## Background
A group of universities and technical colleges buys teaching equipment through a joint tender. Its robotics courses need a small tracked robot with a Wi-Fi camera. Students drive it from a browser while watching live video, or load their own programs and let it find its own way. About 1,000 robots a year are needed. They run on existing practice courses with gates 120 mm wide and 130 mm high.

## Goals
- Pass the gates in driving trim, and turn round within a 180 mm circle.
- Travel at 0.3 m/s or more, climb 15° ramps and cross 4 mm cables on a hard floor.
- Hold a live video link along a 50 m corridor.
- Run students' programs on board.
- Tell the distance to an object 0.3 to 1 m ahead to within a tenth.
- Run for four hours on a charge, at a mean draw of 3.4 W over a lesson's mix of standing, streaming and driving.

## Constraints
- Mass: 450 g at most.
- On-board supply: 7.2 V nominal, the laboratories' standard.
- Charging: from the existing 12 V, 1 A adapters with 3.5 × 1.35 mm barrel plugs.
- Network: the buildings' 802.11b/g.
- Dry rooms, 10 to 35 °C.
- Knocks from driving into a wall and under a low edge: 20 N straight back on the camera's lens, and 20 N straight back at the top of the robot's front.
- A technician must be able to change the battery with hand tools, without disturbing the camera.
- Price to the colleges: 500 euros at most, which leaves about 220 euros for parts and assembly.

# The design

## What the courses ask of the drive
I plan with 0.41 kg. A 15° ramp then asks for 0.41 × 9.81 × sin 15° = 1.0 N of pull. Turning on the spot scrubs the tracks sideways: with friction of 0.8 and the weight under the wheels, 45 mm from the middle, the moment is 0.8 × 4.0 N × 45 = 144 N mm. Across 80 mm between track centres that is about 1.8 N a side. These are small forces, so speed, size and running time settle the drive.

The hard loads are the two 20 N knocks, both high on the front.

## Four gearmotors that are also the axles
One motor a side would pull enough, but its second wheel would need an axle and bushes of its own. I put a gearmotor at each corner, so every wheel hangs on a gearbox shaft and all four corners are alike.

The motor is a brushed N20 unit, 12 × 10 × 26 mm, with a 100:1 spur gearbox. A wheel moves ten track pitches of 7.5 mm in a turn, so 350 rpm gives 350 × 75 / 60 = 437 mm/s. Each motor can give 0.04 N m continuously. At a radius of 12 mm, four of them pull 13 N, against the ramp's 1.0 N. Turning needs 1.8 × 12 / 2 = 11 N mm, or 0.01 N m, of each. Encoders would improve straight running, but the cost aim rules them out: students steer by the picture.

The price is an overhung shaft. Two track runs at 3 N and a quarter of the weight load the wheel with 6.1 N, 13.2 mm outside the front bush. With 5.4 mm between bushes, the front one carries 6.1 × 18.6 / 5.4 = 21 N.

## The battery goes between the motor pairs
Four hours at 3.4 W take 13.6 Wh. Two lithium-polymer cells of 2 Ah in series would give 7.2 V × 2 Ah = 14.4 Wh, too little once they had lost 6 %. I take cells of 2.5 Ah, which give 7.2 × 2.5 = 18 Wh and cost 24 g more in the pack and 8 g in a chassis 3 mm taller. Above the deck, the pack would lift the boards and camera by its thickness, nearly 14 mm. Between the motor pairs it lies low, and that sets the chassis:

- Width: two motors end to end take 52 mm, so the inside is 54 mm and the outside 58 mm.
- Length: a 69 mm bay, then at each end a 4.4 mm rib, a 12.2 mm motor pocket and a 1.4 mm wall, 105 mm in all.
- Height: 18 mm, for the cover, the 13.8 mm pack and the leads over it, with the underside 5.4 mm off the floor for the 4 mm cables.

The chassis is milled from 6061-T6 bar. Folded sheet would need inserts for its threads, and a casting die is hard to repay at 1,000 a year. Here the ribs hold the threads, and slots open at the top let the motors drop in. The 2 mm walls help the mass. Deck and bottom cover are flat 2 mm phenolic laminate, drilled and routed, which is cheap and insulates the boards and pack.

## Tracks without a tensioner
A tensioner adds parts at each side. Instead, the rubber loop is moulded 250.7 mm long and stretched to 255.1 mm over fixed wheels. At 1.75 %, a 20 × 1.3 mm band of 70 Shore A rubber pulls with about 3 N. Lugs 6.6 mm wide run in a 7.2 mm groove round each wheel and keep the track on in turns. The loops are compression-moulded. The wheels are moulded in ABS, as 4,000 a year repay a tool.

## Ranging with two spots
A second camera would measure distance, but it adds a sensor, a lens and the computing to match two pictures. Two parallel 1 mW lasers, 70 mm apart, need only a transistor each. With a 3.6 mm lens, their spots lie 3.6 × 70 / 1000 = 0.25 mm apart on the sensor at 1 m. That is some 80 pixels of about 3 µm, enough to resolve a tenth.

The lasers sit in the ears of a 3 mm acrylic face plate, laser-cut and then bored. Their 11 mm barrels are 0.03 to 0.06 mm larger than the seats. A slit lets each seat spring, where a closed acrylic ring would hold the whole strain. At 35 °C the acrylic outgrows the brass by less than 0.01 mm, so the grip remains. A 3 mm seat cannot aim a 27.5 mm barrel exactly, so each robot is calibrated at two distances.

## Keeping knocks out of the connector
A camera board that stood only on its header would pass a knock on the lens into the solder joints. I carry camera and face plate on a milled aluminium foot, and stop the header 0.3 mm short of its socket. A push on the lens becomes 10 N in each of two M2 screws.

The knock at the top acts 52.8 mm above the deck. The foot's heels reach back past the chassis' front rib, where the deck is unsupported, so I let it tip over the rib's edge, 2.2 mm behind its screws. These then pull with 20 × 52.8 / 2.2 = 480 N, or 240 N each. They pass through the deck into the chassis' front rib. On an M2.5 thread's 3.4 mm² that is 71 MPa, and even soft A2-50 steel yields only at 210 MPa. The heel section at the screw hole sees 528 / (3.2 × 6² / 6) = 28 MPa, far below the alloy's yield of 240 MPa.

## Boards, leads and antenna
Two boards are stacked. The lower one holds supply, charger, motor bridges and a bought 802.11b/g module; the upper one holds the processor for students' programs. A single board would be too long to fit behind the camera. The charger takes the 12 V adapter and gives the pack 1 A, so an empty one takes at least 2.5 of the three hours that the charger's timer allows.

The rear motors' leads run between pack and deck, and all eight motor leads rise through a front window to one plug. The battery's plug hangs in a second window and is reached from below. Three slack leads let the pack hang out while it is unplugged. A coaxial lead runs to a hinged whip on a bent aluminium bracket at the rear; an antenna inside the stack would be screened by boards and metal.

## Building and servicing it
Motors go into the chassis first, then the deck with its spacers and bracket, the wheels and the tracks. The lower board, radio and processor board follow. Plate, lasers and camera are built as one head, slid into the camera's socket and screwed down. The lens comes next, then battery, cover and antenna. To change the battery, four screws release the cover; the head stays untouched.

## Check against the brief
- Gates: met, 100 mm wide and about 117 mm high. Folded, the antenna reaches 37 mm beyond the left track, so it must stand up in gates.
- Turning circle: met, about 154 mm over the track corners with the antenna up. Folded, it sweeps about 186 mm and misses the 180 mm, so it must stand up for tight turns too.
- Speed: met by calculation, 0.44 m/s at 7.2 V and about 0.36 m/s at 6 V.
- Ramp: met for pull; grip to be tested. A sharp crest rises 45 × tan 7.5° = 5.9 mm between the wheels. The 5.4 mm under the chassis is drawn with the loops as moulded; stretched over the wheels, they lift it by (255.1 − 250.7) / 2π = 0.7 mm, to 6.1 mm. Soft cleats can use up the 0.2 mm left, so the crest is to be tested too; if the chassis touches, the motors must sit 1 mm lower in it, which thins the floors under them.
- Cables: met, 6.1 mm clear.
- Video at 50 m, on-board programs and ranging: to be tested.
- Four hours: met on paper. A new pack gives 18 / 3.4 = 5.3 h, and one that has lost 24 %, by age or in a room at 10 °C, still gives the 13.6 Wh. Constant driving misses it if it draws more than 18 / 4 = 4.5 W. The running time is still to be tested.
- Mass: met on paper. I budget 410 g; the parts add up to about 409 g, still to be weighed. The boards' chips and solder aren't in that sum and must stay within the 41 g left.
- Supply, adapter and network: met by the units chosen; the charger gives 8.4 V × 1 A = 8.4 W at most, from the adapter's 12 W.
- Temperature: met for the laser seats when new; their grip after creep and the electronics to be tested. If the seats slacken, the barrels must be glued.
- Knocks: met for the foot and its screws; lens thread, camera board, acrylic and deck to be tested.
- Battery change: met.
- Price: not costed; parts and assembly must be priced against the 220 euros before release. Motors without encoders, tracks without tensioners and flat laminate parts serve it.

Some weak spots stay open. The lens is the foremost point and meets walls first; if a 20 N push harms its thread, the holder must be metal. The front bushes are only 1.6 mm long, and 6 V motors run on 7.2 V, so drive life needs a test; if it is too short, the bridges must hold the motors to 6 V or the gearboxes need longer bushes. Track teeth have about 4 mm of play between the wheel ribs, which reversing must take up. There is no stop button, only the slide switch; the colleges have yet to say whether that will do.

design.py (build123d, millimetres) builds the pieces and their assembly, and ends with product, the parts list, where each made piece names the folder of its shop programs. Its other words: bodies: what moves as one, the first standing still; joins: how the copies of a body hold; joints: a tree, each at 0 in the pose drawn; after: joints that move first; holds_by: the pair that keeps a setting, or hand, or load; couples: gears, screws, belts and cables; rolls: how it runs on the floor; cables: drawn only; order: each copy with the way it comes from, and how far; show: about six seconds of the product at work; comes_out: pulls right out; along: threaded on before the wire is fixed; in_place: wound, tied or threaded where it sits; yearly: how many are made in a year; spec: the ratings, loads, sizes and flows of such a product; drives: what moves each axis; unit: two parts of one bought reducer or screw. Part 1 of 2:

FILE: design.py
"""Tracked Wi-Fi camera robot. It faces -Y; +X is its left side."""
import math

from build123d import *


MIN = (Align.CENTER, Align.CENTER, Align.MIN)
MAX = (Align.CENTER, Align.CENTER, Align.MAX)
SIDES = (-1, 1)  # right, left
CORNERS = [(side, end) for side in SIDES for end in SIDES]  # right front, right rear, left front, left rear

# Tracks
WHEELBASE = 90
TRACK_X, TRACK_W = 40, 20
# The loop is drawn as moulded, 250.7 along the band's middle, and so lies into the wheels' ribs. Stretched over them it is 255.1 long,
# which gives each tooth the ribs' pitch of 7.5, and each run 3 N of tension in rubber of 70 Shore A
TRACK_R, BAND = 10.6, 1.3  # inner radius at the wheels, thickness of the band
CLEATS, CLEAT_W, CLEAT_EDGE, CLEAT_CROWN = 34, 3, 1.1, 2.3
TOOTH_W, TOOTH_H = 1.4, 1.1
LUG_W, LUG_H, LUG_T = 6.6, 3.2, 2.2
AXLE_Z = TRACK_R + BAND + CLEAT_CROWN

# Wheels
WHEEL_W, DRUM_W, DRUM_R, DRUM_WALL, WEB = 19.4, 6.1, 10.1, 1.1, 1.2
WHEEL_RIBS, RIB_W, RIB_R = 10, 1.1, 11.4
RIM_NOTCHES, NOTCH_W, NOTCH_H = 30, 0.8, 0.4
NECK_D, CORE_D = 7, 4.4
HUB_D, HUB_Z = 6, 0.4
BORE_PRESS, CRUSH, CRUSH_R = 0.02, 0.15, 0.35  # two ribs in the bore yield to the shaft and grip it even where the bore comes out wide
DRAFT, WHEEL_FILLET, RIB_FILLET = 1, 0.5, 0.3

# N20 gearmotor: 10 x 12 face, 3 mm D-shaft, two M1.6 holes 9 apart
MOTOR_W, MOTOR_H, MOTOR_L = 12, 10, 26
GEARBOX_L, CAN_L, END_CAP = 9, 14, 1
SHAFT_D, SHAFT_FLAT, SHAFT_L = 3, 2.5, 9.27
BOSS_D, BOSS_H = 3.9, 0.6
MOTOR_HOLES, FACEPLATE = 9, 1
TERMINAL_PITCH, TERMINAL_W = 7, 1.5
GEAR_PIN = (3.1, 2)
GEAR_RATIO = 100

# Chassis
CHASSIS_L, CHASSIS_W, CHASSIS_H, CHASSIS_Z = 105, 58, 18, 5.4
CHASSIS_R, WALL = 1, 2
BAY_W = CHASSIS_W - 2 * WALL
BAY_L, BAY_R = 69, 3.1  # battery bay
POCKET_L = MOTOR_W + 0.2  # motor pockets
POCKET_Z = AXLE_Z - CHASSIS_Z - MOTOR_H / 2 - 0.1
RELIEF_R, RELIEF_IN = 1.6, 1.1  # corner reliefs for the gearbox plates
BOSS_SLOT, LEAD_IN = BOSS_D + 0.1, 0.3
WIRE_NOTCH_W, WIRE_NOTCH_H = 21, 3
COVER_L, COVER_T, COVER_PLAY = 81, 2, 0.2
RIB_Y = 36.7  # middle of the cross ribs
COVER_HOLES = [(14.5 * side, RIB_Y * end) for side, end in CORNERS]
FOOT_SCREWS = [(20.3 * side, -RIB_Y) for side in SIDES]
DECK_HOLES = [(26 * side, 36.3 * end) for side, end in CORNERS]
THREAD_DEPTH, TAP_HOLE_DEPTH = 5, 7

# Screw holes
M16_CLEAR, M2_CLEAR, M25_CLEAR, M2_SINK = 1.8, 2.2, 2.9, 4.5
M2_CORE, M25_CORE = 1.6, 2.05

# Deck
DECK_T = 2
DECK_Z = CHASSIS_Z + CHASSIS_H
DECK_TOP = DECK_Z + DECK_T
WINDOW_W, WINDOW_L, WINDOW_R, WINDOW_Y = 21, 5.5, 2.6, -38.25  # for the motor leads and their plug
PLUG_WINDOW_W, PLUG_WINDOW_L, PLUG_WINDOW_Y = 22, 29, 5.5  # the battery's plug is reached through it from the bay

# Battery: two 655060 cells, one on the other, and their protection board; its largest size, in its sleeve
BATTERY_W, BATTERY_L, BATTERY_H, BATTERY_R, WRAP_T = 51, 65.5, 13.8, 0.5, 0.25
BATTERY_Z = CHASSIS_Z + COVER_T
PAD_W, PAD_L, PAD_T, PAD_R, PAD_X = 8, 44, 3, 1, 20.5

# Board stack
PCB_T = 1.6
LOW_SPACER, HIGH_SPACER, SHORT_STUD, LONG_STUD = 4, 13, 4, 6  # the long stud goes 2 d into nylon
RADIO_Z = DECK_TOP + LOW_SPACER
RADIO_TOP = RADIO_Z + PCB_T
CPU_Z = RADIO_TOP + HIGH_SPACER
CPU_TOP = CPU_Z + PCB_T
STACK_REAR, STACK_FRONT, CPU_W = 26.3, -30.3, 45.4
RADIO_W, RADIO_CHAMFER = 49, 2
NOSE_W, NOSE_FRONT = 33, -36  # carries the motor and laser sockets, between the heels of the plate foot
TONGUE_X0, TONGUE_X1, TONGUE_REAR = -10, 23, 44  # carries switch, charge socket and charger
FRONT_POSTS = [(20 * side, -27.6) for side in SIDES]
REAR_POSTS = [(-6.5, 40.5), (14, 30)]
STACK_Y, STACK_PITCH, HEADER_ROWS = 23.2, 2.54, 16
STACK_BODY, STACK_PIN, STACK_CELL = 2.5, 0.64, 1.2
STACK_SOCKET_H = HIGH_SPACER - STACK_BODY
JUMPER_AT = (-18.7, -1)
FINE_PITCH, FINE_PIN, FINE_CELL = 2, 0.5, 1
GRIP = 0.04  # by which contacts and plugs spring
MODULE_W, MODULE_L, MODULE_T, MODULE_H, MODULE_PIN_L = 44.4, 44.4, 1, 6.4, 4  # MatchPort b/g: 10.4 high with its pins
MODULE_Y = -2.4  # midway between the spacers and the stack socket
MODULE_ROW_X, MODULE_PINS, MODULE_SOCKET_H = 19, 20, 4.3
MODULE_Z = RADIO_TOP + MODULE_SOCKET_H
COAX_AT = (-8, 17.5)  # U.FL socket of the radio module
PLUG_Y, MOTOR_WAYS, LASER_PLUG_X = -32.5, 8, 13
BATTERY_PINS_Y = 16.5  # the battery's socket hangs under the board
PH = dict(pitch=2, end=1.95, depth=4.5, height=6, mated=8, pin_y=0.55, hole=0.75)  # JST PH
XH = dict(pitch=2.5, width=9.9, height=6.1, back=2.2, floor=4, mouth=9.2, mated=12, hole=0.95)  # JST XH, 3 ways, side entry
SWITCH_AT, SWITCH_TRAVEL = (4, 41.8), 2
SWITCH_L, SWITCH_W, SWITCH_H = 9, 3.6, 3.5
JACK_AT, JACK_W, JACK_L, JACK_H = (17, 39.4), 8, 9.4, 5.6  # 3.5 x 1.35 barrel socket

# Camera
LENS_Z = 64.3
CAMERA_PINS_Y = -27.2  # middle of the angled socket's two rows
CAMERA_SOCKET_GAP, CAMERA_SOCKET_L, CAMERA_HEADER_BODY = 2.3, 6.3, 2
HEADER_PLAY = 0.3  # the header stops short of its socket, so that only the plate foot places the camera
CAMERA_BACK = CAMERA_PINS_Y - CAMERA_SOCKET_GAP - CAMERA_SOCKET_L - HEADER_PLAY - CAMERA_HEADER_BODY
CAMERA_FACE = CAMERA_BACK - PCB_T
CAMERA_W, CAMERA_UP, CAMERA_DOWN = 36, 9, 19.3  # from the lens axis
CAMERA_ROWS = CPU_TOP + FINE_PITCH - LENS_Z
CAMERA_SCREWS, CAMERA_HOLE = 31, 2.7  # level with the lens; the holes take up the height of the board stack
HOLDER_BASE, HOLDER_BASE_H, HOLDER_HOLES = 17, 4.5, 20
HOLDER_D, HOLDER_H, LOCK_RING_T = 14.4, 14.3, 1.2
LENS_THREAD, LENS_PITCH = 12, 0.5  # M12 x 0.5 S-mount
LENS_FRONT, LENS_L, LENS_HEAD_D, LENS_HEAD_L, GLASS_D = -60.4, 15, 13.8, 3.4, 5.4

# Face plate
PLATE_T, PLATE_BACK = 3, -46.4
PLATE_TOP, PLATE_W, PLATE_R = 80.2, 50.4, 11
EAR_SPAN, EAR_TOP, EAR_BOTTOM, EAR_R, SHOULDER_R = 89, 52.3, 36.4, 5.5, 5
STEM_W, PLATE_BOTTOM = 35.6, 28.1
LENS_HOLE = HOLDER_D + 1  # the board stack's height strays by 0.4
PINHOLE_D, PINHOLE_X, PINHOLE_Z = 1.6, 16.5, 71.5  # tapped M1.6; the tips of the plate's screws show in them
SLOTS, SLOT_PITCH, SLOT_W, SLOT_L, SLOT_Z = 7, 3.65, 2.2, 16.2, 41.2
LASER_X, LASER_Z, LASER_D, LASER_L, LASER_FRONT = 35, 44.4, 11, 27.5, -52.6
LASER_SEAT = 10.94  # bored H7, square to the plate; the slit seat springs open and grips its barrel, also when the acrylic is warm
SLIT_W, SLIT_END_X, SLIT_END_D = 0.5, 23.5, 3

# Plate foot: a frame behind the face plate that carries plate and camera; its two heels are screwed to the chassis' front rib
FOOT_W, FOOT_H, FOOT_T, FOOT_R, FOOT_TOP_T = 37, 51.5, 4.5, 4, 3
FOOT_WINDOW_W, FOOT_WINDOW_H, FOOT_FILLET = 26, 42.3, 2.6
HEEL_IN, HEEL_OUT, HEEL_L, HEEL_H, HEEL_R, HEEL_WEB = 17, 23.1, 15.2, 6, 1.5, 5
SEAT_T, SEAT_H, SEAT_Z = CAMERA_FACE - PLATE_BACK, 8, LENS_Z - DECK_TOP  # the camera board's two seats
FOOT_SCREW_L = 12

# Antenna
ANTENNA_X, ANTENNA_Y, ANTENNA_Z, ANTENNA_TIP = 11, 32, 40.6, 116.6
ANTENNA_D, WHIP_D, WHIP_SEAM = 8.2, 7, 15  # the seam, where the sleeve meets its socket, from the hinge
SMA_D, SMA_PITCH, SMA_L, SMA_HEX, SMA_FLAT = 6.35, 0.706, 11, 8, 5.9  # RP-SMA, 1/4-36, with its flat
SMA_PLAY = 0.25
BRACKET_X, BRACKET_T, BRACKET_W, BRACKET_BEND = -17.3, 2, 10.4, 2
BRACKET_TOE, BRACKET_SCREW, BRACKET_CHAMFER = -25, (-22, 30.5), 4
BRACKET_PIN, PIN_D, PIN_PRESS, PIN_SLIP = (-20.9, 34.5), 2, 1.98, 2.05  # keeps the bracket from swivelling
COUPLING_X = BRACKET_X + BRACKET_T + 2.5
SLEEVE_L, FLANGE_T = 12.5, 2.2


# ---------------------------------------------------------------- made pieces

def make_chassis():
    """Milled frame: a motor pocket at each end, the battery bay between two cross ribs."""
    axle = AXLE_Z - CHASSIS_Z
    with BuildPart() as chassis:
        with BuildSketch():
            RectangleRounded(CHASSIS_W, CHASSIS_L, CHASSIS_R)
            RectangleRounded(BAY_W, BAY_L, BAY_R, mode=Mode.SUBTRACT)
        extrude(amount=CHASSIS_H)
        with BuildSketch(Plane.XY.offset(POCKET_Z)):
            with GridLocations(0, WHEELBASE, 1, 2):
                Rectangle(BAY_W, POCKET_L)
                with GridLocations(BAY_W - 2 * RELIEF_IN, POCKET_L - 2 * RELIEF_IN, 2, 2):
                    Circle(RELIEF_R)
        extrude(amount=CHASSIS_H, mode=Mode.SUBTRACT)
        with BuildSketch(Plane.XY.offset(CHASSIS_H)):
            with GridLocations(0, WHEELBASE, 1, 2):
                RectangleRounded(BAY_W + 2 * LEAD_IN, POCKET_L + 2 * LEAD_IN, RELIEF_IN + LEAD_IN)
        extrude(amount=-LEAD_IN, taper=45, mode=Mode.SUBTRACT)
        with Locations((0, 0, CHASSIS_H)):
            Box(WIRE_NOTCH_W, WHEELBASE, WIRE_NOTCH_H, align=MAX, mode=Mode.SUBTRACT)
        with BuildSketch():
            RectangleRounded(BAY_W, COVER_L, BAY_R)
        extrude(amount=COVER_T, mode=Mode.SUBTRACT)
        with BuildSketch():
            RectangleRounded(BAY_W + 2 * LEAD_IN, COVER_L + 2 * LEAD_IN, BAY_R + LEAD_IN)
        extrude(amount=LEAD_IN, taper=45, mode=Mode.SUBTRACT)
        # Each gearbox drops in with its boss in a slot, between its two screw holes
        with BuildSketch(Plane.YZ):
            with Locations(*[(end * WHEELBASE / 2, axle) for end in SIDES]):
                Circle(BOSS_SLOT / 2)
                Rectangle(BOSS_SLOT, CHASSIS_H, align=(Align.CENTER, Align.MIN))
                with GridLocations(MOTOR_HOLES, 0, 2, 1):
                    Circle(M16_CLEAR / 2)
        extrude(amount=CHASSIS_W, both=True, mode=Mode.SUBTRACT)
        with Locations(*[(x, y, CHASSIS_H) for x, y in DECK_HOLES + FOOT_SCREWS]):
            Hole(2.5 / 2, THREAD_DEPTH)
            Hole(M25_CORE / 2, TAP_HOLE_DEPTH)
        with Locations(*[Location((x, y, COVER_T), (180, 0, 0)) for x, y in COVER_HOLES]):
            Hole(2 / 2, THREAD_DEPTH)
            Hole(M2_CORE / 2, TAP_HOLE_DEPTH)
    return chassis.part


def make_bottom_cover():
    with BuildPart() as cover:
        with BuildSketch():
            RectangleRounded(BAY_W - 2 * COVER_PLAY, COVER_L - 2 * COVER_PLAY, BAY_R)
        extrude(amount=COVER_T)
        with Locations(*[Location((x, y, 0), (180, 0, 0)) for x, y in COVER_HOLES]):
            CounterSinkHole(M2_CLEAR / 2, M2_SINK / 2, counter_sink_angle=90)
    return cover.part


DECK_SINKS = FRONT_POSTS + REAR_POSTS + [BRACKET_SCREW]


def make_deck():
    with BuildPart() as deck:
        with BuildSketch():
            RectangleRounded(CHASSIS_W, CHASSIS_L, CHASSIS_R)
            with Locations((0, WINDOW_Y)):
                RectangleRounded(WINDOW_W, WINDOW_L, WINDOW_R, mode=Mode.SUBTRACT)
            with Locations((0, PLUG_WINDOW_Y)):
                RectangleRounded(PLUG_WINDOW_W, PLUG_WINDOW_L, WINDOW_R, mode=Mode.SUBTRACT)
        extrude(amount=DECK_T)
        with Locations(*DECK_HOLES, *FOOT_SCREWS):
            Hole(M25_CLEAR / 2)
        with Locations(BRACKET_PIN):
            Hole(PIN_SLIP / 2)
        with Locations(*[Location((x, y, 0), (180, 0, 0)) for x, y in DECK_SINKS]):
            CounterSinkHole(M2_CLEAR / 2, M2_SINK / 2, counter_sink_angle=90)
    return deck.part


def make_battery_pad():
    with BuildPart() as pad:
        with BuildSketch():
            RectangleRounded(PAD_W, PAD_L, PAD_R)
        extrude(amount=PAD_T)
    return pad.part


def wheel_ribs():
    """The ribs on their drum, with rounded roots."""
    with BuildSketch() as ribs:
        Circle(DRUM_R)
        with PolarLocations(RIB_R, WHEEL_RIBS):
            Rectangle(RIB_R - DRUM_R + 0.5, RIB_W, align=(Align.MAX, Align.CENTER))
        fillet([v for v in ribs.vertices() if math.hypot(v.X, v.Y) < DRUM_R + 0.01], RIB_FILLET)
        Circle(DRUM_R - DRUM_WALL / 2, mode=Mode.SUBTRACT)
    return ribs.sketch


def make_wheel():
    """Two ribbed drums on a neck; the track's lugs run between them. z = 0 is the inboard rim."""
    lean = math.tan(math.radians(DRAFT))
    inner, outer = DRUM_W, WHEEL_W - DRUM_W
    rim, bore = DRUM_R - DRUM_W * lean, DRUM_R - DRUM_WALL
    floor, dish = bore - (DRUM_W - WEB) * lean, 0.2
    stop = SHAFT_L - WALL - (TRACK_X - WHEEL_W / 2 - CHASSIS_W / 2)
    hub_root, inner_root, outer_root = (HUB_D / 2 + 0.1, inner - WEB), (floor, inner - WEB), (floor, outer + WEB)
    neck_roots, core_root = [(NECK_D / 2, inner + dish), (NECK_D / 2, outer - dish)], (CORE_D / 2 - 0.15, stop + WEB)
    with BuildPart() as wheel:
        with BuildSketch(Plane.XZ) as section:
            Polygon((0, HUB_Z), (HUB_D / 2, HUB_Z), hub_root, inner_root, (bore, 0), (rim, 0), (DRUM_R, inner), *neck_roots, (DRUM_R, outer),
                    (rim, WHEEL_W), (bore, WHEEL_W), outer_root, (CORE_D / 2, outer + WEB), core_root, (0, stop + WEB), align=None)
            fillet([section.vertices().sort_by_distance(root)[0] for root in (hub_root, inner_root, *neck_roots, outer_root, core_root)], WHEEL_FILLET)
        revolve(axis=Axis.Z)
        for level, way in ((inner, -1), (outer, 1)):
            extrude(Pos(0, 0, level) * wheel_ribs(), amount=way * DRUM_W, taper=DRAFT * 0.6)
        with PolarLocations(DRUM_R - DRUM_WALL / 2, RIM_NOTCHES, start_angle=180 / RIM_NOTCHES):
            Box(2 * DRUM_WALL, NOTCH_W, NOTCH_H, align=MIN, mode=Mode.SUBTRACT)
        # D-bore, pressed on until the shaft meets its floor; the flat carries the torque
        with BuildSketch():
            Circle((SHAFT_D - BORE_PRESS) / 2)
            with Locations((0, SHAFT_FLAT - SHAFT_D / 2)):
                Rectangle(2 * SHAFT_D, SHAFT_D, align=(Align.CENTER, Align.MIN), mode=Mode.SUBTRACT)
            with PolarLocations(SHAFT_D / 2 - CRUSH + CRUSH_R, 2, start_angle=225, angular_range=180):
                Circle(CRUSH_R, mode=Mode.SUBTRACT)
        extrude(amount=stop, mode=Mode.SUBTRACT)
        with Locations((0, 0, HUB_Z)):
            Cone(SHAFT_D / 2 + 0.3, SHAFT_D / 2 - 0.6, 0.9, align=MIN, mode=Mode.SUBTRACT)
    return wheel.part


def track_stations():
    """A place on the band's inner face for each cleat, evenly spaced along the band's middle; its X points outward."""
    middle = TRACK_R + BAND / 2
    bend = math.pi * middle
    pitch, places = 2 * (bend + WHEELBASE) / CLEATS, []
    for turn in (0, 180):
        half = Rot(0, 0, turn) * Pos(WHEELBASE / 2, 0)
        for k in range(CLEATS // 2):
            along = (bend - (WHEEL_RIBS // 2) * pitch) / 2 + k * pitch
            if 0 <= along <= bend:
                places.append(half * Rot(0, 0, math.degrees(along / middle) - 90) * Pos(TRACK_R, 0))
            elif along < 0:
                places.append(half * Pos(along, -TRACK_R) * Rot(0, 0, -90))
            else:
                places.append(half * Pos(bend - along, TRACK_R) * Rot(0, 0, 90))
    return places


def make_track():
    """Endless band with crowned cleats outside, drive teeth and guide lugs inside."""
    half, sunk = TRACK_W / 2, BAND / 2
    with BuildPart() as link:
        with BuildSketch(Plane.XZ):
            with BuildLine():
                ThreePointArc((BAND + CLEAT_EDGE, -half), (BAND + CLEAT_CROWN, 0), (BAND + CLEAT_EDGE, half))
                Polyline((BAND + CLEAT_EDGE, half), (sunk, half), (sunk, -half), (BAND + CLEAT_EDGE, -half))
            make_face()
        extrude(amount=CLEAT_W / 2, both=True)
        with Locations((sunk, 0)):
            Box(sunk + TOOTH_H, TOOTH_W, TRACK_W, align=(Align.MAX, Align.CENTER, Align.CENTER))
        with BuildSketch(Plane.XZ):
            with BuildLine():
                ThreePointArc((0.1, -LUG_W / 2), (-LUG_H, 0), (0.1, LUG_W / 2))
                Polyline((0.1, LUG_W / 2), (sunk, LUG_W / 2), (sunk, -LUG_W / 2), (0.1, -LUG_W / 2))
            make_face()
        extrude(amount=LUG_T / 2, both=True)
    with BuildPart() as track:
        with BuildSketch():
            SlotCenterToCenter(WHEELBASE, 2 * (TRACK_R + BAND))
            SlotCenterToCenter(WHEELBASE, 2 * TRACK_R, mode=Mode.SUBTRACT)
        extrude(amount=half, both=True)
        with Locations(*track_stations()):
            add(link.part)
    return track.part


def face_plate_blank(seat=LASER_SEAT):
    """Seen from the front, with y the height above the floor; seat is the size of the lasers' holes."""
    half = [(STEM_W / 2, PLATE_BOTTOM), (STEM_W / 2, EAR_BOTTOM), (EAR_SPAN / 2, EAR_BOTTOM), (EAR_SPAN / 2, EAR_TOP),
            (PLATE_W / 2, EAR_TOP), (PLATE_W / 2, PLATE_TOP)]
    with BuildSketch() as blank:
        Polygon(*half, *[(-x, y) for x, y in reversed(half)], align=None)
        for (x, y), radius in zip(half[2:], (EAR_R, EAR_R, SHOULDER_R, PLATE_R)):
            fillet([v for v in blank.vertices() if abs(abs(v.X) - x) + abs(v.Y - y) < 0.01], radius)
        with Locations((0, LENS_Z)):
            Circle(LENS_HOLE / 2, mode=Mode.SUBTRACT)
        with Locations((0, SLOT_Z)), GridLocations(SLOT_PITCH, 0, SLOTS, 1):
            SlotOverall(SLOT_L, SLOT_W, rotation=90, mode=Mode.SUBTRACT)
        # Each laser seat is slit to a round relief
        with Locations((0, LASER_Z)):
            with GridLocations(2 * LASER_X, 0, 2, 1):
                Circle(seat / 2, mode=Mode.SUBTRACT)
            with GridLocations(2 * SLIT_END_X, 0, 2, 1):
                Circle(SLIT_END_D / 2, mode=Mode.SUBTRACT)
            with GridLocations(LASER_X + SLIT_END_X, 0, 2, 1):
                Rectangle(LASER_X - SLIT_END_X, SLIT_W, mode=Mode.SUBTRACT)
    return blank.sketch


def make_face_plate():
    with BuildPart() as plate:
        extrude(face_plate_blank(), amount=PLATE_T)
        with Locations((0, PINHOLE_Z)), GridLocations(2 * PINHOLE_X, 0, 2, 1):
            Hole(PINHOLE_D / 2)
    return plate.part


def foot_plan():
    """The sill and the two heels, which reach back beside the radio board's nose."""
    half = [(FOOT_W / 2, 0), (FOOT_W / 2, FOOT_T + FOOT_FILLET), (HEEL_OUT, FOOT_T + FOOT_FILLET), (HEEL_OUT, HEEL_L), (HEEL_IN, HEEL_L),
            (HEEL_IN, FOOT_T + HEEL_WEB), (HEEL_IN - HEEL_WEB, FOOT_T)]
    with BuildSketch() as plan:
        Polygon(*half, *[(-x, y) for x, y in reversed(half)], align=None)
        for (x, y), radius in zip(half[1:], (FOOT_FILLET, *[HEEL_R] * 3, FOOT_FILLET, FOOT_FILLET)):
            fillet([v for v in plan.vertices() if abs(abs(v.X) - x) + abs(v.Y - y) < 0.01], radius)
    return plan.sketch


def make_plate_foot():
    """The origin is the middle of the lower front edge; the plate lies on the face y = 0."""
    above = (Align.CENTER, Align.MIN, Align.MIN)
    with BuildPart() as foot:
        with BuildSketch(Plane.XZ) as frame:
            Rectangle(FOOT_W, FOOT_H, align=(Align.CENTER, Align.MIN))
            fillet(frame.vertices().group_by(Axis.Y)[-1], FOOT_R)
            with Locations((0, HEEL_H + FOOT_WINDOW_H / 2)):
                RectangleRounded(FOOT_WINDOW_W, FOOT_WINDOW_H, FOOT_FILLET, mode=Mode.SUBTRACT)
        extrude(amount=-SEAT_T)
        with Locations((0, FOOT_T, 0)):
            Box(FOOT_W, SEAT_T, SEAT_Z - SEAT_H / 2, align=above, mode=Mode.SUBTRACT)
        with Locations((0, FOOT_TOP_T, SEAT_Z + SEAT_H / 2)):
            Box(FOOT_W, SEAT_T, FOOT_H, align=above, mode=Mode.SUBTRACT)
        extrude(foot_plan(), amount=HEEL_H)
        with Locations(*[(x, y - PLATE_BACK, HEEL_H) for x, y in FOOT_SCREWS]):
            Hole(M25_CLEAR / 2, HEEL_H)
        with Locations(*[Location((x, 0, SEAT_Z), (90, 0, 0)) for x in row(2, CAMERA_SCREWS)]):
            Hole(2 / 2)
        with Locations(*[Location((side * PINHOLE_X, 0, PINHOLE_Z - DECK_TOP), (90, 0, 0)) for side in SIDES]):
            Hole(M16_CLEAR / 2)
    return foot.part


BRACKET_REACH = BRACKET_X + BRACKET_T - BRACKET_TOE
BRACKET_RISE = ANTENNA_Z - DECK_TOP
BRACKET_HOLE, BRACKET_PIN_HOLE = [(x - BRACKET_X - BRACKET_T, y - ANTENNA_Y) for x, y in (BRACKET_SCREW, BRACKET_PIN)]


def socket_hole():
    """D-hole for the bulkhead socket, its flat toward +x."""
    with BuildSketch() as hole:
        Circle((SMA_D + SMA_PLAY) / 2)
        with Locations((SMA_FLAT - SMA_D / 2 + SMA_PLAY / 2, 0)):
            Rectangle(SMA_D, SMA_D, align=(Align.MIN, Align.CENTER), mode=Mode.SUBTRACT)
    return hole.sketch


def make_antenna_bracket():
    """Bent angle; the origin is the middle of its heel."""
    with BuildPart() as bracket:
        with BuildSketch(Plane.XZ) as section:
            Polygon((0, 0), (0, BRACKET_RISE), (-BRACKET_T, BRACKET_RISE), (-BRACKET_T, BRACKET_T),
                    (-BRACKET_REACH, BRACKET_T), (-BRACKET_REACH, 0), align=None)
            fillet(section.vertices().sort_by_distance((-BRACKET_T, BRACKET_T))[0], BRACKET_BEND)
            fillet(section.vertices().sort_by_distance((0, 0))[0], BRACKET_BEND + BRACKET_T)
        extrude(amount=BRACKET_W / 2, both=True)
        chamfer(bracket.edges().filter_by(Axis.Z).group_by(Axis.X)[0].sort_by(Axis.Y)[-1], BRACKET_CHAMFER)
        with Locations(Location((-BRACKET_T / 2, 0, BRACKET_RISE), (0, 90, 0))):
            Cylinder(BRACKET_W / 2, BRACKET_T)
        extrude(Plane((0, 0, BRACKET_RISE), x_dir=(0, 0, 1), z_dir=(-1, 0, 0)) * socket_hole(), amount=BRACKET_T, mode=Mode.SUBTRACT)
        with Locations(BRACKET_HOLE):
            Hole(M2_CLEAR / 2)
        with Locations(BRACKET_PIN_HOLE):
            Hole(PIN_PRESS / 2)
    return bracket.part


def row(count, pitch):
    return [(k - (count - 1) / 2) * pitch for k in range(count)]


def header_pins(y, pitch):
    return [(x, y + dy) for x in row(HEADER_ROWS, pitch) for dy in row(2, pitch)]


# Sockets along the front of the radio board: x, ways
PLUG_PLACES = [(0, MOTOR_WAYS)] + [(side * LASER_PLUG_X, 2) for side in SIDES]


def radio_board_outline():
    half, nose = RADIO_W / 2, NOSE_W / 2
    front = [(nose, NOSE_FRONT), (nose, STACK_FRONT - 0.6), (nose + 0.6, STACK_FRONT), (half, STACK_FRONT)]
    return [*[(-x, y) for x, y in reversed(front)], *front,
            (half, STACK_REAR - RADIO_CHAMFER), (TONGUE_X1, STACK_REAR), (TONGUE_X1, TONGUE_REAR), (TONGUE_X0, TONGUE_REAR),
            (TONGUE_X0, STACK_REAR + 1), (TONGUE_X0 - 1, STACK_REAR), (-half, STACK_REAR)]


def make_radio_board():
    """Radio and motor board: supply, charger, H-bridges and laser switches."""
    with BuildPart() as board:
        with BuildSketch():
            Polygon(*radio_board_outline(), align=None)
            with Locations(*FRONT_POSTS, *REAR_POSTS):
                Circle(M2_CLEAR / 2, mode=Mode.SUBTRACT)
            with Locations(*header_pins(STACK_Y, STACK_PITCH)):
                Circle(1 / 2, mode=Mode.SUBTRACT)
            for x, ways in PLUG_PLACES:
                with Locations((x, PLUG_Y)), GridLocations(PH["pitch"], 0, ways, 1):
                    Circle(PH["hole"] / 2, mode=Mode.SUBTRACT)
            with Locations((0, BATTERY_PINS_Y)), GridLocations(XH["pitch"], 0, 3, 1):
                Circle(XH["hole"] / 2, mode=Mode.SUBTRACT)
        extrude(amount=PCB_T)
    return board.part


def make_processor_board():
    with BuildPart() as board:
        with BuildSketch():
            with Locations((0, (STACK_REAR + STACK_FRONT) / 2)):
                Rectangle(CPU_W, STACK_REAR - STACK_FRONT)
            with Locations(*FRONT_POSTS):
                Circle(M2_CLEAR / 2, mode=Mode.SUBTRACT)
            with Locations(*header_pins(STACK_Y, STACK_PITCH)):
                Circle(1 / 2, mode=Mode.SUBTRACT)
            with Locations(JUMPER_AT), GridLocations(STACK_PITCH, 0, 2, 1):
                Circle(1 / 2, mode=Mode.SUBTRACT)
            with Locations(*header_pins(CAMERA_PINS_Y, FINE_PITCH)):
                Circle(0.8 / 2, mode=Mode.SUBTRACT)
        extrude(amount=PCB_T)
    return board.part


def make_camera_board():
    """The origin lies on the lens axis."""
    with BuildPart() as board:
        with BuildSketch():
            with Locations((0, (CAMERA_UP - CAMERA_DOWN) / 2)):
                Rectangle(CAMERA_W, CAMERA_UP + CAMERA_DOWN)
            with GridLocations(HOLDER_HOLES, 0, 2, 1):
                Circle(M2_CLEAR / 2, mode=Mode.SUBTRACT)
            with GridLocations(CAMERA_SCREWS, 0, 2, 1):
                Circle(CAMERA_HOLE / 2, mode=Mode.SUBTRACT)
            with Locations(*header_pins(CAMERA_ROWS, FINE_PITCH)):
                Circle(0.8 / 2, mode=Mode.SUBTRACT)
        extrude(amount=PCB_T)
    return board.part


# ---------------------------------------------------------------- gearmotor (z = 0 is its face, the shaft points to +z)

GEAR_R, PINION_R = 2.5, 1.15
CAN_END = -GEARBOX_L - CAN_L


def can_section():
    with BuildSketch() as section:
        Circle(MOTOR_W / 2)
        Rectangle(MOTOR_W, MOTOR_H, mode=Mode.INTERSECT)
    return section.sketch


def make_gearbox():
    """Three brass plates on two posts."""
    x, y = GEAR_PIN
    with BuildPart() as box:
        for top, thick in ((0, FACEPLATE), (-5.2, 0.8), (-GEARBOX_L + 0.8, 0.8)):
            with BuildSketch(Plane.XY.offset(top)):
                RectangleRounded(MOTOR_W, MOTOR_H, 0.8)
            extrude(amount=-thick)
        with Locations((4, -3.2), (-4, 3.2)):
            Cylinder(1.1, GEARBOX_L, align=MAX)
        Cylinder(BOSS_D / 2, BOSS_H, align=MIN)
        Cylinder(SHAFT_D / 2 + 0.02, 3 * FACEPLATE, mode=Mode.SUBTRACT)
        Cylinder(0.52, GEARBOX_L, align=MAX, mode=Mode.SUBTRACT)
        with Locations((x, y), (-x, -y)):
            Cylinder(0.4, GEARBOX_L, align=MAX, mode=Mode.SUBTRACT)
        with Locations((-x, -y, -5.6), (0, 0, -GEARBOX_L + 0.4)):
            Cylinder(PINION_R + 0.15, 0.8, mode=Mode.SUBTRACT)
        with GridLocations(MOTOR_HOLES, 0, 2, 1):
            Cylinder(1.6 / 2, FACEPLATE, align=MAX, mode=Mode.SUBTRACT)
    return box.part


def make_gearbox_gears():
    """The intermediate wheels and pinions on their pins; teeth left out"""
    x, y = GEAR_PIN
    with BuildPart() as gears:
        for at, radius, top, bottom in (((x, y), 0.4, 0, -GEARBOX_L), ((-x, -y), 0.4, 0, -GEARBOX_L),
                                        ((x, y), PINION_R, -1.2, -2.9), ((x, y), GEAR_R + 0.1, -2.9, -3.7),
                                        ((0, 0), PINION_R, -2.9, -4), ((0, 0), GEAR_R + 0.1, -4, -4.9),
                                        ((-x, -y), PINION_R, -4, -6.9), ((-x, -y), GEAR_R, -6.9, -7.7)):
            with Locations((*at, top)):
                Cylinder(radius, top - bottom, align=MAX)
        Hole(0.52)
    return gears.part


def make_gearbox_shaft():
    with BuildPart() as shaft:
        with BuildSketch(Plane.XZ):
            Polygon((0, -6), (0.5, -6), (0.5, -2.7), (GEAR_R, -2.7), (GEAR_R, -FACEPLATE - 0.1), (SHAFT_D / 2, -FACEPLATE - 0.1),
                    (SHAFT_D / 2, SHAFT_L - 0.3), (SHAFT_D / 2 - 0.3, SHAFT_L), (0, SHAFT_L), align=None)
        revolve(axis=Axis.Z)
        with Locations((0, SHAFT_FLAT - SHAFT_D / 2, BOSS_H + 0.4)):
            Box(SHAFT_D, SHAFT_D, SHAFT_L, align=(Align.CENTER, Align.MIN, Align.MIN), mode=Mode.SUBTRACT)
    return shaft.part


def make_motor():
    """Drawn can with its magnets."""
    with BuildPart() as can:
        extrude(Pos(0, 0, -GEARBOX_L) * can_section(), amount=-CAN_L)
        with Locations((0, 0, CAN_END)):
            Cylinder(4, CAN_L - 1.2, align=MIN, mode=Mode.SUBTRACT)
        Hole(0.52)
    return can.part


def make_motor_end_cap():
    """Brush carrier with the rear bush and two solder tabs."""
    with BuildPart() as cap:
        extrude(Pos(0, 0, CAN_END) * can_section(), amount=-END_CAP)
        with Locations((0, 0, CAN_END - END_CAP)):
            Cylinder(2.5, 1.2, align=MAX)
            with GridLocations(TERMINAL_PITCH, 0, 2, 1):
                Box(0.3, TERMINAL_W, MOTOR_L + CAN_END - END_CAP, align=MAX)
        Hole(0.52)
    return cap.part


def make_motor_rotor():
    """Three-pole armature with commutator and pinion."""
    with BuildPart() as rotor:
        with Locations((0, 0, CAN_END + 3.5)):
            Cylinder(3.8, 7.5, align=MIN)
            with PolarLocations(3.8, 3):
                Box(2, 0.9, 7.5, align=MIN, mode=Mode.SUBTRACT)
            Cylinder(1.2, 3.4, align=MAX)
            Cylinder(1, CAN_L - 1.2 - 3.5 - 0.1, align=MIN)
        with Locations((0, 0, -6.4)):
            Cylinder(0.5, 18.4, align=MAX)
            Cylinder(PINION_R, 1.6, align=MAX)
    return rotor.part


def make_motor_capacitor():
    """Its origin lies midway between the lower edges of the solder tabs."""
    with BuildPart() as capacitor:
        with Locations((0, -3.1)):
            Box(4, 1.8, 1.6)
        with BuildSketch():
            with BuildLine() as legs:
                Polyline((-TERMINAL_PITCH / 2, 0), (-TERMINAL_PITCH / 2, -3.1), (TERMINAL_PITCH / 2, -3.1), (TERMINAL_PITCH / 2, 0))
            trace(legs.line, line_width=0.4)
        extrude(amount=0.2, both=True)
    return capacitor.part


# ---------------------------------------------------------------- other bought units

def make_battery():
    with BuildPart() as pack:
        Box(BATTERY_W, BATTERY_L, BATTERY_H, align=MIN)
        fillet(pack.edges(), BATTERY_R)
    return pack.part


def make_battery_wrap():
    """Insulating band between the cells and the chassis."""
    with BuildPart() as wrap:
        with BuildSketch():
            RectangleRounded(BATTERY_W + 2 * WRAP_T, BATTERY_L + 2 * WRAP_T, BATTERY_R + WRAP_T)
            RectangleRounded(BATTERY_W, BATTERY_L, BATTERY_R, mode=Mode.SUBTRACT)
        extrude(amount=BATTERY_H)
    return wrap.part


def make_spacer(length, depth, stud):
    """M2 hexagon spacer, tapped below, with a stud above."""
    with BuildPart() as spacer:
        with BuildSketch():
            RegularPolygon(2, 6, major_radius=False)
        extrude(amount=length)
        Cylinder(1, length + stud, align=MIN)
        Cylinder(1, depth, align=MIN, mode=Mode.SUBTRACT)
    return spacer.part


def make_socket_strip(count, rows, pitch, height, cell):
    """Housing of a socket strip on z = 0, along x, with a square cell for each way."""
    with BuildPart() as strip:
        Box(count * pitch, rows * pitch, height, align=MIN)
        with GridLocations(pitch, pitch, count, rows):
            Box(cell, cell, height, align=MIN, mode=Mode.SUBTRACT)
    return strip.part


def make_stack_contact():
    with BuildPart() as contact:
        Box(STACK_CELL, STACK_CELL, STACK_SOCKET_H - 1, align=MIN)
        Box(STACK_PIN, STACK_PIN, 3, align=MAX)
        with Locations((0, 0, STACK_SOCKET_H)):
            Box(STACK_PIN - GRIP, STACK_PIN, 6.5, align=MAX, mode=Mode.SUBTRACT)
    return contact.part


def make_header_body(pitch, body, pin):
    """Insulator of a two-row header that hangs under z = 0."""
    with BuildPart() as header:
        Box(HEADER_ROWS * pitch, 2 * pitch, body, align=MAX)
        with GridLocations(pitch, pitch, HEADER_ROWS, 2):
            Box(pin, pin, body, align=MAX, mode=Mode.SUBTRACT)
    return header.part


def make_header_pin(size, length, tail):
    with BuildPart() as pin:
        with Locations((0, 0, tail)):
            Box(size, size, tail + length, align=MAX)
    return pin.part


def make_boot_header():
    with BuildPart() as header:
        Box(2 * STACK_PITCH, STACK_PITCH, STACK_BODY, align=MIN)
        with Locations((0, 0, -3)), GridLocations(STACK_PITCH, 0, 2, 1):
            Box(STACK_PIN, STACK_PIN, 11, align=MIN)
    return header.part


def make_jumper():
    with BuildPart() as jumper:
        Box(5, 2.4, 5.6, align=MIN)
        with GridLocations(STACK_PITCH, 0, 2, 1):
            Box(STACK_PIN - GRIP, STACK_PIN, 5.6, align=MIN, mode=Mode.SUBTRACT)
    return jumper.part


TO_FRONT = (Align.CENTER, Align.MAX, Align.CENTER)


def make_camera_socket():
    """Housing of the angled 2 x 16 socket; the origin is the middle of its legs, on the board."""
    with BuildPart() as socket:
        with Locations((0, -CAMERA_SOCKET_GAP, FINE_PITCH)):
            Box(HEADER_ROWS * FINE_PITCH, CAMERA_SOCKET_L, 2 * FINE_PITCH, align=TO_FRONT)
        with Locations(*[(x, -CAMERA_SOCKET_GAP, z) for x, z in header_pins(FINE_PITCH, FINE_PITCH)]):
            Box(FINE_CELL, CAMERA_SOCKET_L, FINE_CELL, align=TO_FRONT, mode=Mode.SUBTRACT)
    return socket.part


def make_camera_contact(y):
    """y places its leg: the front row serves the lower ways, the rear row the upper."""
    z, corner = FINE_PITCH + y, (Align.CENTER, Align.MAX, Align.MAX)
    with BuildPart() as contact:
        with Locations((0, -CAMERA_SOCKET_GAP, z)):
            Box(FINE_CELL, CAMERA_SOCKET_L - 0.5, FINE_CELL, align=TO_FRONT)
        with Locations((0, -CAMERA_SOCKET_GAP - 1.5, z)):
            Box(FINE_PIN - GRIP, CAMERA_SOCKET_L, FINE_PIN, align=TO_FRONT, mode=Mode.SUBTRACT)
        with Locations((0, y + FINE_PIN / 2, z + FINE_PIN / 2)):
            Box(FINE_PIN, FINE_PIN, z + 2.8, align=corner)
            Box(FINE_PIN, y + CAMERA_SOCKET_GAP + FINE_PIN, FINE_PIN, align=corner)
    return contact.part


def make_wire_socket(ways):
    """Shrouded JST PH header with a keyway in one wall; the origin is the middle of its pins."""
    width = (ways - 1) * PH["pitch"] + 2 * PH["end"]
    with BuildPart() as socket:
        with Locations((0, -PH["pin_y"])):
            Box(width, PH["depth"], PH["height"], align=MIN)
        with Locations((0, -PH["pin_y"], 1.8)):
            Box(width - 1.2, PH["depth"] - 1.2, PH["height"], align=MIN, mode=Mode.SUBTRACT)
            Box(1.2, PH["depth"], PH["height"], align=(Align.CENTER, Align.MAX, Align.MIN), mode=Mode.SUBTRACT)
        with GridLocations(PH["pitch"], 0, ways, 1):
            Box(0.5, 0.5, 3.2, align=MAX)
    return socket.part


def make_wire_plug(ways):
    width = (ways - 1) * PH["pitch"] + 2 * PH["end"]
    with BuildPart() as plug:
        with Locations((0, -PH["pin_y"], 1.8)):
            Box(width - 1.2 + GRIP, PH["depth"] - 1.2, PH["mated"] - 1.8, align=MIN)
            Box(1.2, PH["depth"] / 2, PH["mated"] - 1.8, align=(Align.CENTER, Align.MAX, Align.MIN))
        with Locations((0, -PH["pin_y"], PH["mated"])):
            Box(width - 0.2, PH["depth"] - 1.2, 0.8, align=MAX)
    return plug.part


def make_battery_socket():
    """Side-entry JST XH header with a keyway in its roof; the origin is the middle of its pins, the mouth faces +y."""
    lying, middle = (Align.CENTER, Align.MIN, Align.CENTER), XH["height"] / 2
    with BuildPart() as socket:
        with Locations((0, XH["back"], middle)):
            Box(XH["width"], XH["mouth"] - XH["back"], XH["height"], align=lying)
        with Locations((0, XH["floor"], middle)):
            Box(XH["width"] - 1.2, XH["mouth"], XH["height"] - 1.2, align=lying, mode=Mode.SUBTRACT)
            Box(1.2, XH["mouth"], XH["height"], align=(Align.CENTER, Align.MIN, Align.MIN), mode=Mode.SUBTRACT)
        with GridLocations(XH["width"] - 1.2, 0, 2, 1):
            Box(1.2, 2 * XH["back"], middle, align=MIN)
        with Locations((0, -STACK_PIN / 2, middle)), GridLocations(XH["pitch"], 0, 3, 1):
            Box(STACK_PIN, STACK_PIN, middle + 3.4, align=(Align.CENTER, Align.MIN, Align.MAX))
            Box(STACK_PIN, XH["back"] + STACK_PIN, STACK_PIN, align=lying)
    return socket.part


def make_battery_plug():
    length, middle = XH["mated"] - XH["floor"], XH["height"] / 2
    with BuildPart() as plug:
        with Locations((0, XH["floor"], middle)):
            Box(XH["width"] - 1.2 + GRIP, length, XH["height"] - 1.2, align=(Align.CENTER, Align.MIN, Align.CENTER))
            Box(1.2, length, middle, align=(Align.CENTER, Align.MIN, Align.MIN))
        with Locations((0, XH["mated"], middle)):
            Box(XH["width"] - 0.2, 0.8, XH["height"] - 1.2, align=TO_FRONT)
    return plug.part


def make_power_switch():
    with BuildPart() as switch:
        Box(SWITCH_L, SWITCH_W, SWITCH_H, align=MIN)
        with Locations((0, SWITCH_W / 2, SWITCH_H / 2)):
            Box(1.5 + SWITCH_TRAVEL, 2, 1.6, mode=Mode.SUBTRACT)
        with Locations((0, SWITCH_W / 2 - 1.2, SWITCH_H / 2)):
            Box(4 + SWITCH_TRAVEL, 1.26, 2.56, mode=Mode.SUBTRACT)
        with Locations((0, -SWITCH_W / 2 - 0.8)), GridLocations(2.5, 0, 3, 1):
            Box(0.6, 1.8, 0.3, align=MIN)
    return switch.part


def make_switch_slider():
    with BuildPart() as slider:
        with Locations((0, SWITCH_W / 2 - 1.2, SWITCH_H / 2)):
            Box(4, 1.2, 2.5)
            Box(1.5, 3.2, 1.5, align=(Align.CENTER, Align.MIN, Align.CENTER))
    return slider.part


def make_charge_socket():
    with BuildPart() as jack:
        Box(JACK_W, JACK_L, JACK_H, align=MIN)
        with Locations(Location((0, JACK_L / 2, JACK_H / 2), (-90, 0, 0))):
            Cylinder(3.9 / 2, 8, align=MAX, mode=Mode.SUBTRACT)
        with Locations(Location((0, JACK_L / 2 - 1, JACK_H / 2), (-90, 0, 0))):
            Cylinder(1.3 / 2, 7.5, align=MAX)
    return jack.part


def make_radio_module():
    with BuildPart() as module:
        Box(MODULE_W, MODULE_L, MODULE_T, align=MIN)
        with GridLocations(2 * MODULE_ROW_X, FINE_PITCH, 2, MODULE_PINS):
            Box(FINE_PIN, FINE_PIN, 2 * MODULE_T, align=MIN, mode=Mode.SUBTRACT)
        with Locations((COAX_AT[0], COAX_AT[1] - MODULE_Y, MODULE_T)):
            Cylinder(1, 1.2, align=MIN)
    return module.part


def make_radio_pins():
    with BuildPart() as pins:
        with Locations((0, 0, -MODULE_PIN_L)), GridLocations(0, FINE_PITCH, 1, MODULE_PINS):
            Box(FINE_PIN, FINE_PIN, MODULE_PIN_L + 2.8, align=MIN)
    return pins.part


def make_radio_shield():
    with BuildPart() as shield:
        Box(2 * MODULE_ROW_X - 3, MODULE_L - 7, MODULE_H - MODULE_T, align=MIN)
        Box(2 * MODULE_ROW_X - 3.6, MODULE_L - 7.6, MODULE_H - MODULE_T - 0.3, align=MIN, mode=Mode.SUBTRACT)
    return shield.part


def make_coax_plug():
    with BuildPart() as plug:
        Cylinder(1.4, 2.4, align=MIN)
        with Locations((-2, 0, 1.6)):
            Box(4, 1.6, 1.6)
        Cylinder(1, 1.2, align=MIN, mode=Mode.SUBTRACT)
    return plug.part


def make_lens_holder():
    with BuildPart() as holder:
        with BuildSketch():
            RectangleRounded(HOLDER_BASE, HOLDER_BASE, 1)
            SlotCenterToCenter(HOLDER_HOLES, 4.6)
        extrude(amount=HOLDER_BASE_H)
        Cylinder(HOLDER_D / 2, HOLDER_H, align=MIN)
        Box(HOLDER_BASE - 2, HOLDER_BASE - 2, HOLDER_BASE_H - 1.2, align=MIN, mode=Mode.SUBTRACT)
        Hole(LENS_THREAD / 2)
        with GridLocations(HOLDER_HOLES, 0, 2, 1):
            Hole(2 / 2)
    return holder.part


def make_lock_ring():
    with BuildPart() as ring:
        Cylinder(HOLDER_D / 2, LOCK_RING_T, align=MIN)
        chamfer(ring.edges().sort_by(Axis.Z)[-1], 0.3)
        Hole(LENS_THREAD / 2)
    return ring.part


def make_lens():
    """Barrel; z = 0 is its front."""
    head, thread, glass = LENS_HEAD_D / 2, LENS_THREAD / 2, GLASS_D / 2
    with BuildPart() as lens:
        with BuildSketch(Plane.XZ):
            Polygon((glass, 0.5 - LENS_L), (glass - 0.5, 0.5 - LENS_L), (glass - 0.5, -LENS_L), (thread, -LENS_L), (thread, -LENS_HEAD_L),
                    (head - 0.3, -LENS_HEAD_L), (head, 0.3 - LENS_HEAD_L),
                    (head, -0.4), (head - 0.4, 0), (5, 0), (4.1, -1.2), (glass + 0.3, -1.2), (glass, -1.8), align=None)
        revolve(axis=Axis.Z)
    return lens.part


def make_lens_glass():
    """The elements as one body"""
    glass = GLASS_D / 2
    with BuildPart() as elements:
        with BuildSketch(Plane.XZ):
            with BuildLine():
                Polyline((0, -1.3), (0, 0.5 - LENS_L), (glass, 0.5 - LENS_L), (glass, -2))
                TangentArc((0, -1.3), (glass, -2), tangent=(1, 0))
            make_face()
        revolve(axis=Axis.Z)
    return elements.part


def make_laser():
    """z = 0 is its front."""
    with BuildPart() as laser:
        Cylinder(LASER_D / 2, LASER_L, align=MAX)
        chamfer(laser.edges().filter_by(GeomType.CIRCLE), 0.3)
        Hole(2.2, 4)
    return laser.part


def make_antenna_socket():
    """Bulkhead socket; z = 0 is the face of its flange."""
    with BuildPart() as socket:
        with BuildSketch():
            RegularPolygon(SMA_HEX / 2, 6, major_radius=False)
        extrude(amount=-FLANGE_T)
        Cylinder(SMA_D / 2, SMA_L, align=MIN)
        with Locations((0, SMA_FLAT - SMA_D / 2)):
            Box(SMA_D, SMA_D, SMA_L, align=(Align.CENTER, Align.MIN, Align.MIN), mode=Mode.SUBTRACT)
        Cylinder(1.5, FLANGE_T + 6, align=MAX)
        with Locations((0, 0, SMA_L)):
            Hole(2.2, 2)
    return socket.part


def make_lead_sleeve():
    with BuildPart() as sleeve:
        with BuildSketch(Plane.XZ):
            Polygon((1.5, 0), (2.1, 0), (2.1, -7), (1.5, -8.2), (1.4, -10.5), (0.9, -SLEEVE_L), (0, -SLEEVE_L), (0, -6), (1.5, -6), align=None)
        revolve(axis=Axis.Z)
    return sleeve.part


def make_antenna_nut():
    with BuildPart() as nut:
        with BuildSketch():
            RegularPolygon(SMA_HEX / 2, 6, major_radius=False)
        extrude(amount=1.6)
        Hole(SMA_D / 2)
    return nut.part


FOOT_REACH = ANTENNA_X - COUPLING_X
SMA_ENGAGED = BRACKET_X + SMA_L - COUPLING_X


def make_antenna_foot():
    """Coupling and fork; the origin is the hinge, the coupling lies toward -x."""
    r = ANTENNA_D / 2
    with BuildPart() as foot:
        with BuildSketch():
            Polygon((-FOOT_REACH, SMA_D / 2), (-FOOT_REACH, r), (10 - FOOT_REACH, r), (10 - FOOT_REACH, r - 0.4), (10.8 - FOOT_REACH, r - 0.4),
                    (10.8 - FOOT_REACH, r), (0, r), (0, 0), (SMA_ENGAGED - FOOT_REACH, 0), (SMA_ENGAGED - FOOT_REACH, SMA_D / 2), align=None)
        revolve(axis=Axis.X)
        Sphere(r)
        Box(2 * r + 0.4, 3.1, 3 * r, mode=Mode.SUBTRACT)
        Cylinder(0.8, 3 * r, rotation=(90, 0, 0), mode=Mode.SUBTRACT)
    return foot.part


def make_antenna():
    """Whip with its tongue and hinge pin; the origin is the hinge."""
    r, slim, tip = ANTENNA_D / 2 - 0.1, WHIP_D / 2, ANTENNA_TIP - ANTENNA_Z
    with BuildPart() as whip:
        with BuildSketch(Plane.XZ):
            with BuildLine():
                Polyline((0, tip), (0, r + 0.3), (r, r + 0.3), (r, 19), (slim, 33), (slim, tip - slim))
                RadiusArc((slim, tip - slim), (0, tip), -slim)
            make_face()
            with Locations((slim + 0.2, tip - 8.1), (slim + 0.2, tip - 11.6)):
                Circle(0.55, mode=Mode.SUBTRACT)
            with Locations((r, WHIP_SEAM)):
                Rectangle(0.4, 0.3, mode=Mode.SUBTRACT)
        revolve(axis=Axis.Z)
        with BuildSketch(Plane.XZ):
            SlotCenterPoint((0, 2), (0, 0), 6)
        extrude(amount=1.5, both=True)
        Cylinder(0.78, 2 * r - 0.2, rotation=(90, 0, 0))
    return whip.part


def make_pan_screw(d, length, head_d, head_h):
    """ISO 7045, with its cross recess."""
    with BuildPart() as screw:
        Cylinder(head_d / 2, head_h, align=MIN)
        fillet(screw.edges().sort_by(Axis.Z)[-1], 0.55 * head_h)
        Cylinder(d / 2, length, align=MAX)
        chamfer(screw.edges().sort_by(Axis.Z)[0], 0.12 * d)
        with Locations((0, 0, head_h)), PolarLocations(0, 2, angular_range=180):
            Box(0.55 * head_d, 0.12 * head_d, 0.5 * head_h, align=MAX, mode=Mode.SUBTRACT)
    return screw.part

def make_countersunk_screw(length):
    """ISO 10642 M2."""
    with BuildPart() as screw:
        with BuildSketch(Plane.XZ):
            Polygon((0, 0), (2.24, 0), (1, -1.24), (1, 0.2 - length), (0.8, -length), (0, -length), align=None)
        revolve(axis=Axis.Z)
        with BuildSketch():
            RegularPolygon(1.3 / 2, 6, major_radius=False)
        extrude(amount=-0.9, mode=Mode.SUBTRACT)
    return screw.part


def make_dowel():
    """ISO 2338 2 x 4."""
    with BuildPart() as dowel:
        Cylinder(PIN_D / 2, 4, align=MIN)
        chamfer(dowel.edges().filter_by(GeomType.CIRCLE), 0.2)
    return dowel.part


def make_nut():
    """ISO 4032 M2."""
    with BuildPart() as nut:
        with BuildSketch():
            RegularPolygon(2, 6, major_radius=False)
        extrude(amount=1.6)
        Hole(2 / 2)
    return nut.part


# ---------------------------------------------------------------- places

def across(side, x, y, z):
    """On the given side, z pointing outward and y up."""
    return Location(Plane((side * x, y, z), x_dir=(0, side, 0), z_dir=(side, 0, 0)))


def forward(x, y, z):
    """z pointing forward and y up."""
    return Location((x, y, z), (90, 0, 0))


def from_behind(x, y, z):
    return Location((x, y, z), (-90, 0, 0))


def from_below(x, y, z):
    return Location((x, y, z), (180, 0, 0))


MOTOR_PLACES = [across(side, BAY_W / 2, end * WHEELBASE / 2, AXLE_Z) for side, end in CORNERS]
TERMINAL_X = BAY_W / 2 - MOTOR_L + 1

if __name__ == "__main__":
    wheel, track, pad, laser, nut = make_wheel(), make_track(), make_battery_pad(), make_laser(), make_nut()
    gearbox, gears, shaft = make_gearbox(), make_gearbox_gears(), make_gearbox_shaft()
    motor, end_cap, rotor, capacitor = make_motor(), make_motor_end_cap(), make_motor_rotor(), make_motor_capacitor()
    motor_screw, deck_screw, holder_screw = make_pan_screw(1.6, 3, 3.2, 1.3), make_pan_screw(2.5, 6, 5, 2.1), make_pan_screw(2, 6, 4, 1.6)
    short_screw, sunk_screw = make_countersunk_screw(5), make_countersunk_screw(6)
    front_spacer, rear_spacer = make_spacer(LOW_SPACER, 3.5, LONG_STUD), make_spacer(LOW_SPACER, 3.5, SHORT_STUD)
    high_spacer = make_spacer(HIGH_SPACER, 6, SHORT_STUD)
    foot_screw, plate_screw = make_pan_screw(2.5, FOOT_SCREW_L, 5, 2.1), make_pan_screw(1.6, FOOT_TOP_T + PLATE_T, 3.2, 1.3)
    radio_socket = make_socket_strip(MODULE_PINS, 1, FINE_PITCH, MODULE_SOCKET_H, FINE_PIN - GRIP)
    laser_socket, laser_plug = make_wire_socket(2), make_wire_plug(2)
    radio_pins, stack_contact = make_radio_pins(), make_stack_contact()
    stack_pin, camera_pin = make_header_pin(STACK_PIN, STACK_BODY + 6, 3), make_header_pin(FINE_PIN, CAMERA_HEADER_BODY + 4, 2.8)
    lower_contact, upper_contact = [make_camera_contact(y) for y in row(2, FINE_PITCH)]
    assembly = Compound(children=[
        Location((0, 0, CHASSIS_Z)) * make_chassis(),  # Chassis-1
        *[place * gearbox for place in MOTOR_PLACES],  # Gearbox
        *[place * gears for place in MOTOR_PLACES],  # Gearbox gears
        *[place * shaft for place in MOTOR_PLACES],  # Gearbox shaft
        *[place * motor for place in MOTOR_PLACES],  # Motor
        *[place * end_cap for place in MOTOR_PLACES],  # Motor end cap
        *[place * rotor for place in MOTOR_PLACES],  # Motor rotor
        *[across(side, TERMINAL_X, end * WHEELBASE / 2, AXLE_Z - TERMINAL_W / 2) * capacitor for side, end in CORNERS],  # Motor capacitor
        *[across(side, CHASSIS_W / 2, end * WHEELBASE / 2 + dy, AXLE_Z) * motor_screw for side, end in CORNERS for dy in row(2, MOTOR_HOLES)],  # Motor screw, thread lock
        *[across(side, TRACK_X - WHEEL_W / 2, end * WHEELBASE / 2, AXLE_Z) * wheel for side, end in CORNERS],  # Wheel
        *[across(side, TRACK_X, 0, AXLE_Z) * track for side in SIDES],  # Track
        Location((0, 0, BATTERY_Z)) * make_battery(),  # Battery-1
        Location((0, 0, BATTERY_Z)) * make_battery_wrap(),  # Battery wrap-1
        *[Location((side * PAD_X, 0, DECK_Z - PAD_T)) * pad for side in SIDES],  # Battery pad
        Location((0, 0, CHASSIS_Z)) * make_bottom_cover(),  # Bottom cover-1
        *[from_below(x, y, CHASSIS_Z) * sunk_screw for x, y in COVER_HOLES],  # Cover screw, thread lock
        Location((0, 0, DECK_Z)) * make_deck(),  # Deck-1
        *[Location((x, y, DECK_TOP)) * deck_screw for x, y in DECK_HOLES],  # Deck screw, thread lock
        *[Location((x, y, DECK_TOP)) * front_spacer for x, y in FRONT_POSTS],  # Front spacer
        *[Location((x, y, DECK_TOP)) * rear_spacer for x, y in REAR_POSTS],  # Rear spacer
        *[from_below(x, y, DECK_Z) * short_screw for x, y in FRONT_POSTS + REAR_POSTS],  # Spacer screw, thread lock
        Location((0, 0, RADIO_Z)) * make_radio_board(),  # Radio and motor board-1
        Location((0, STACK_Y, RADIO_TOP)) * make_socket_strip(HEADER_ROWS, 2, STACK_PITCH, STACK_SOCKET_H, STACK_CELL),  # Stack socket-1
        *[Location((x, y, RADIO_TOP)) * stack_contact for x, y in header_pins(STACK_Y, STACK_PITCH)],  # Stack contact
        *[Location((side * MODULE_ROW_X, MODULE_Y, RADIO_TOP), (0, 0, 90)) * radio_socket for side in SIDES],  # Radio socket
        from_below(0, BATTERY_PINS_Y, RADIO_Z) * make_battery_socket(),  # Battery socket-1
        from_below(0, BATTERY_PINS_Y, RADIO_Z) * make_battery_plug(),  # Battery plug-1
        Location((0, PLUG_Y, RADIO_TOP)) * make_wire_socket(MOTOR_WAYS),  # Motor socket-1
        Location((0, PLUG_Y, RADIO_TOP)) * make_wire_plug(MOTOR_WAYS),  # Motor plug-1
        *[Location((side * LASER_PLUG_X, PLUG_Y, RADIO_TOP)) * laser_socket for side in SIDES],  # Laser socket
        *[Location((side * LASER_PLUG_X, PLUG_Y, RADIO_TOP)) * laser_plug for side in SIDES],  # Laser plug
        Location((*SWITCH_AT, RADIO_TOP)) * make_power_switch(),  # Power switch-1
        Location((SWITCH_AT[0] + SWITCH_TRAVEL / 2, SWITCH_AT[1], RADIO_TOP)) * make_switch_slider(),  # Switch slider-1
        Location((*JACK_AT, RADIO_TOP)) * make_charge_socket(),  # Charge socket-1
        Location((0, MODULE_Y, MODULE_Z)) * make_radio_module(),  # Radio module-1
        *[Location((side * MODULE_ROW_X, MODULE_Y, MODULE_Z)) * radio_pins for side in SIDES],  # Radio pins
        Location((0, MODULE_Y - 2, MODULE_Z + MODULE_T)) * make_radio_shield(),  # Radio shield-1
        Location((*COAX_AT, MODULE_Z + MODULE_T)) * make_coax_plug(),  # Antenna lead plug-1
        *[Location((x, y, RADIO_TOP)) * high_spacer for x, y in FRONT_POSTS],  # Upper spacer
        *[Location((x, y, RADIO_TOP)) * nut for x, y in REAR_POSTS],  # Board nut, thread lock
        Location((0, 0, CPU_Z)) * make_processor_board(),  # Processor board-1
        Location((0, STACK_Y, CPU_Z)) * make_header_body(STACK_PITCH, STACK_BODY, STACK_PIN),  # Stack header-1
        *[Location((x, y, CPU_Z)) * stack_pin for x, y in header_pins(STACK_Y, STACK_PITCH)],  # Stack pin
        Location((0, CAMERA_PINS_Y, CPU_TOP)) * make_camera_socket(),  # Camera socket-1
        *[Location((x, CAMERA_PINS_Y, CPU_TOP)) * lower_contact for x in row(HEADER_ROWS, FINE_PITCH)],  # Lower camera contact
        *[Location((x, CAMERA_PINS_Y, CPU_TOP)) * upper_contact for x in row(HEADER_ROWS, FINE_PITCH)],  # Upper camera contact
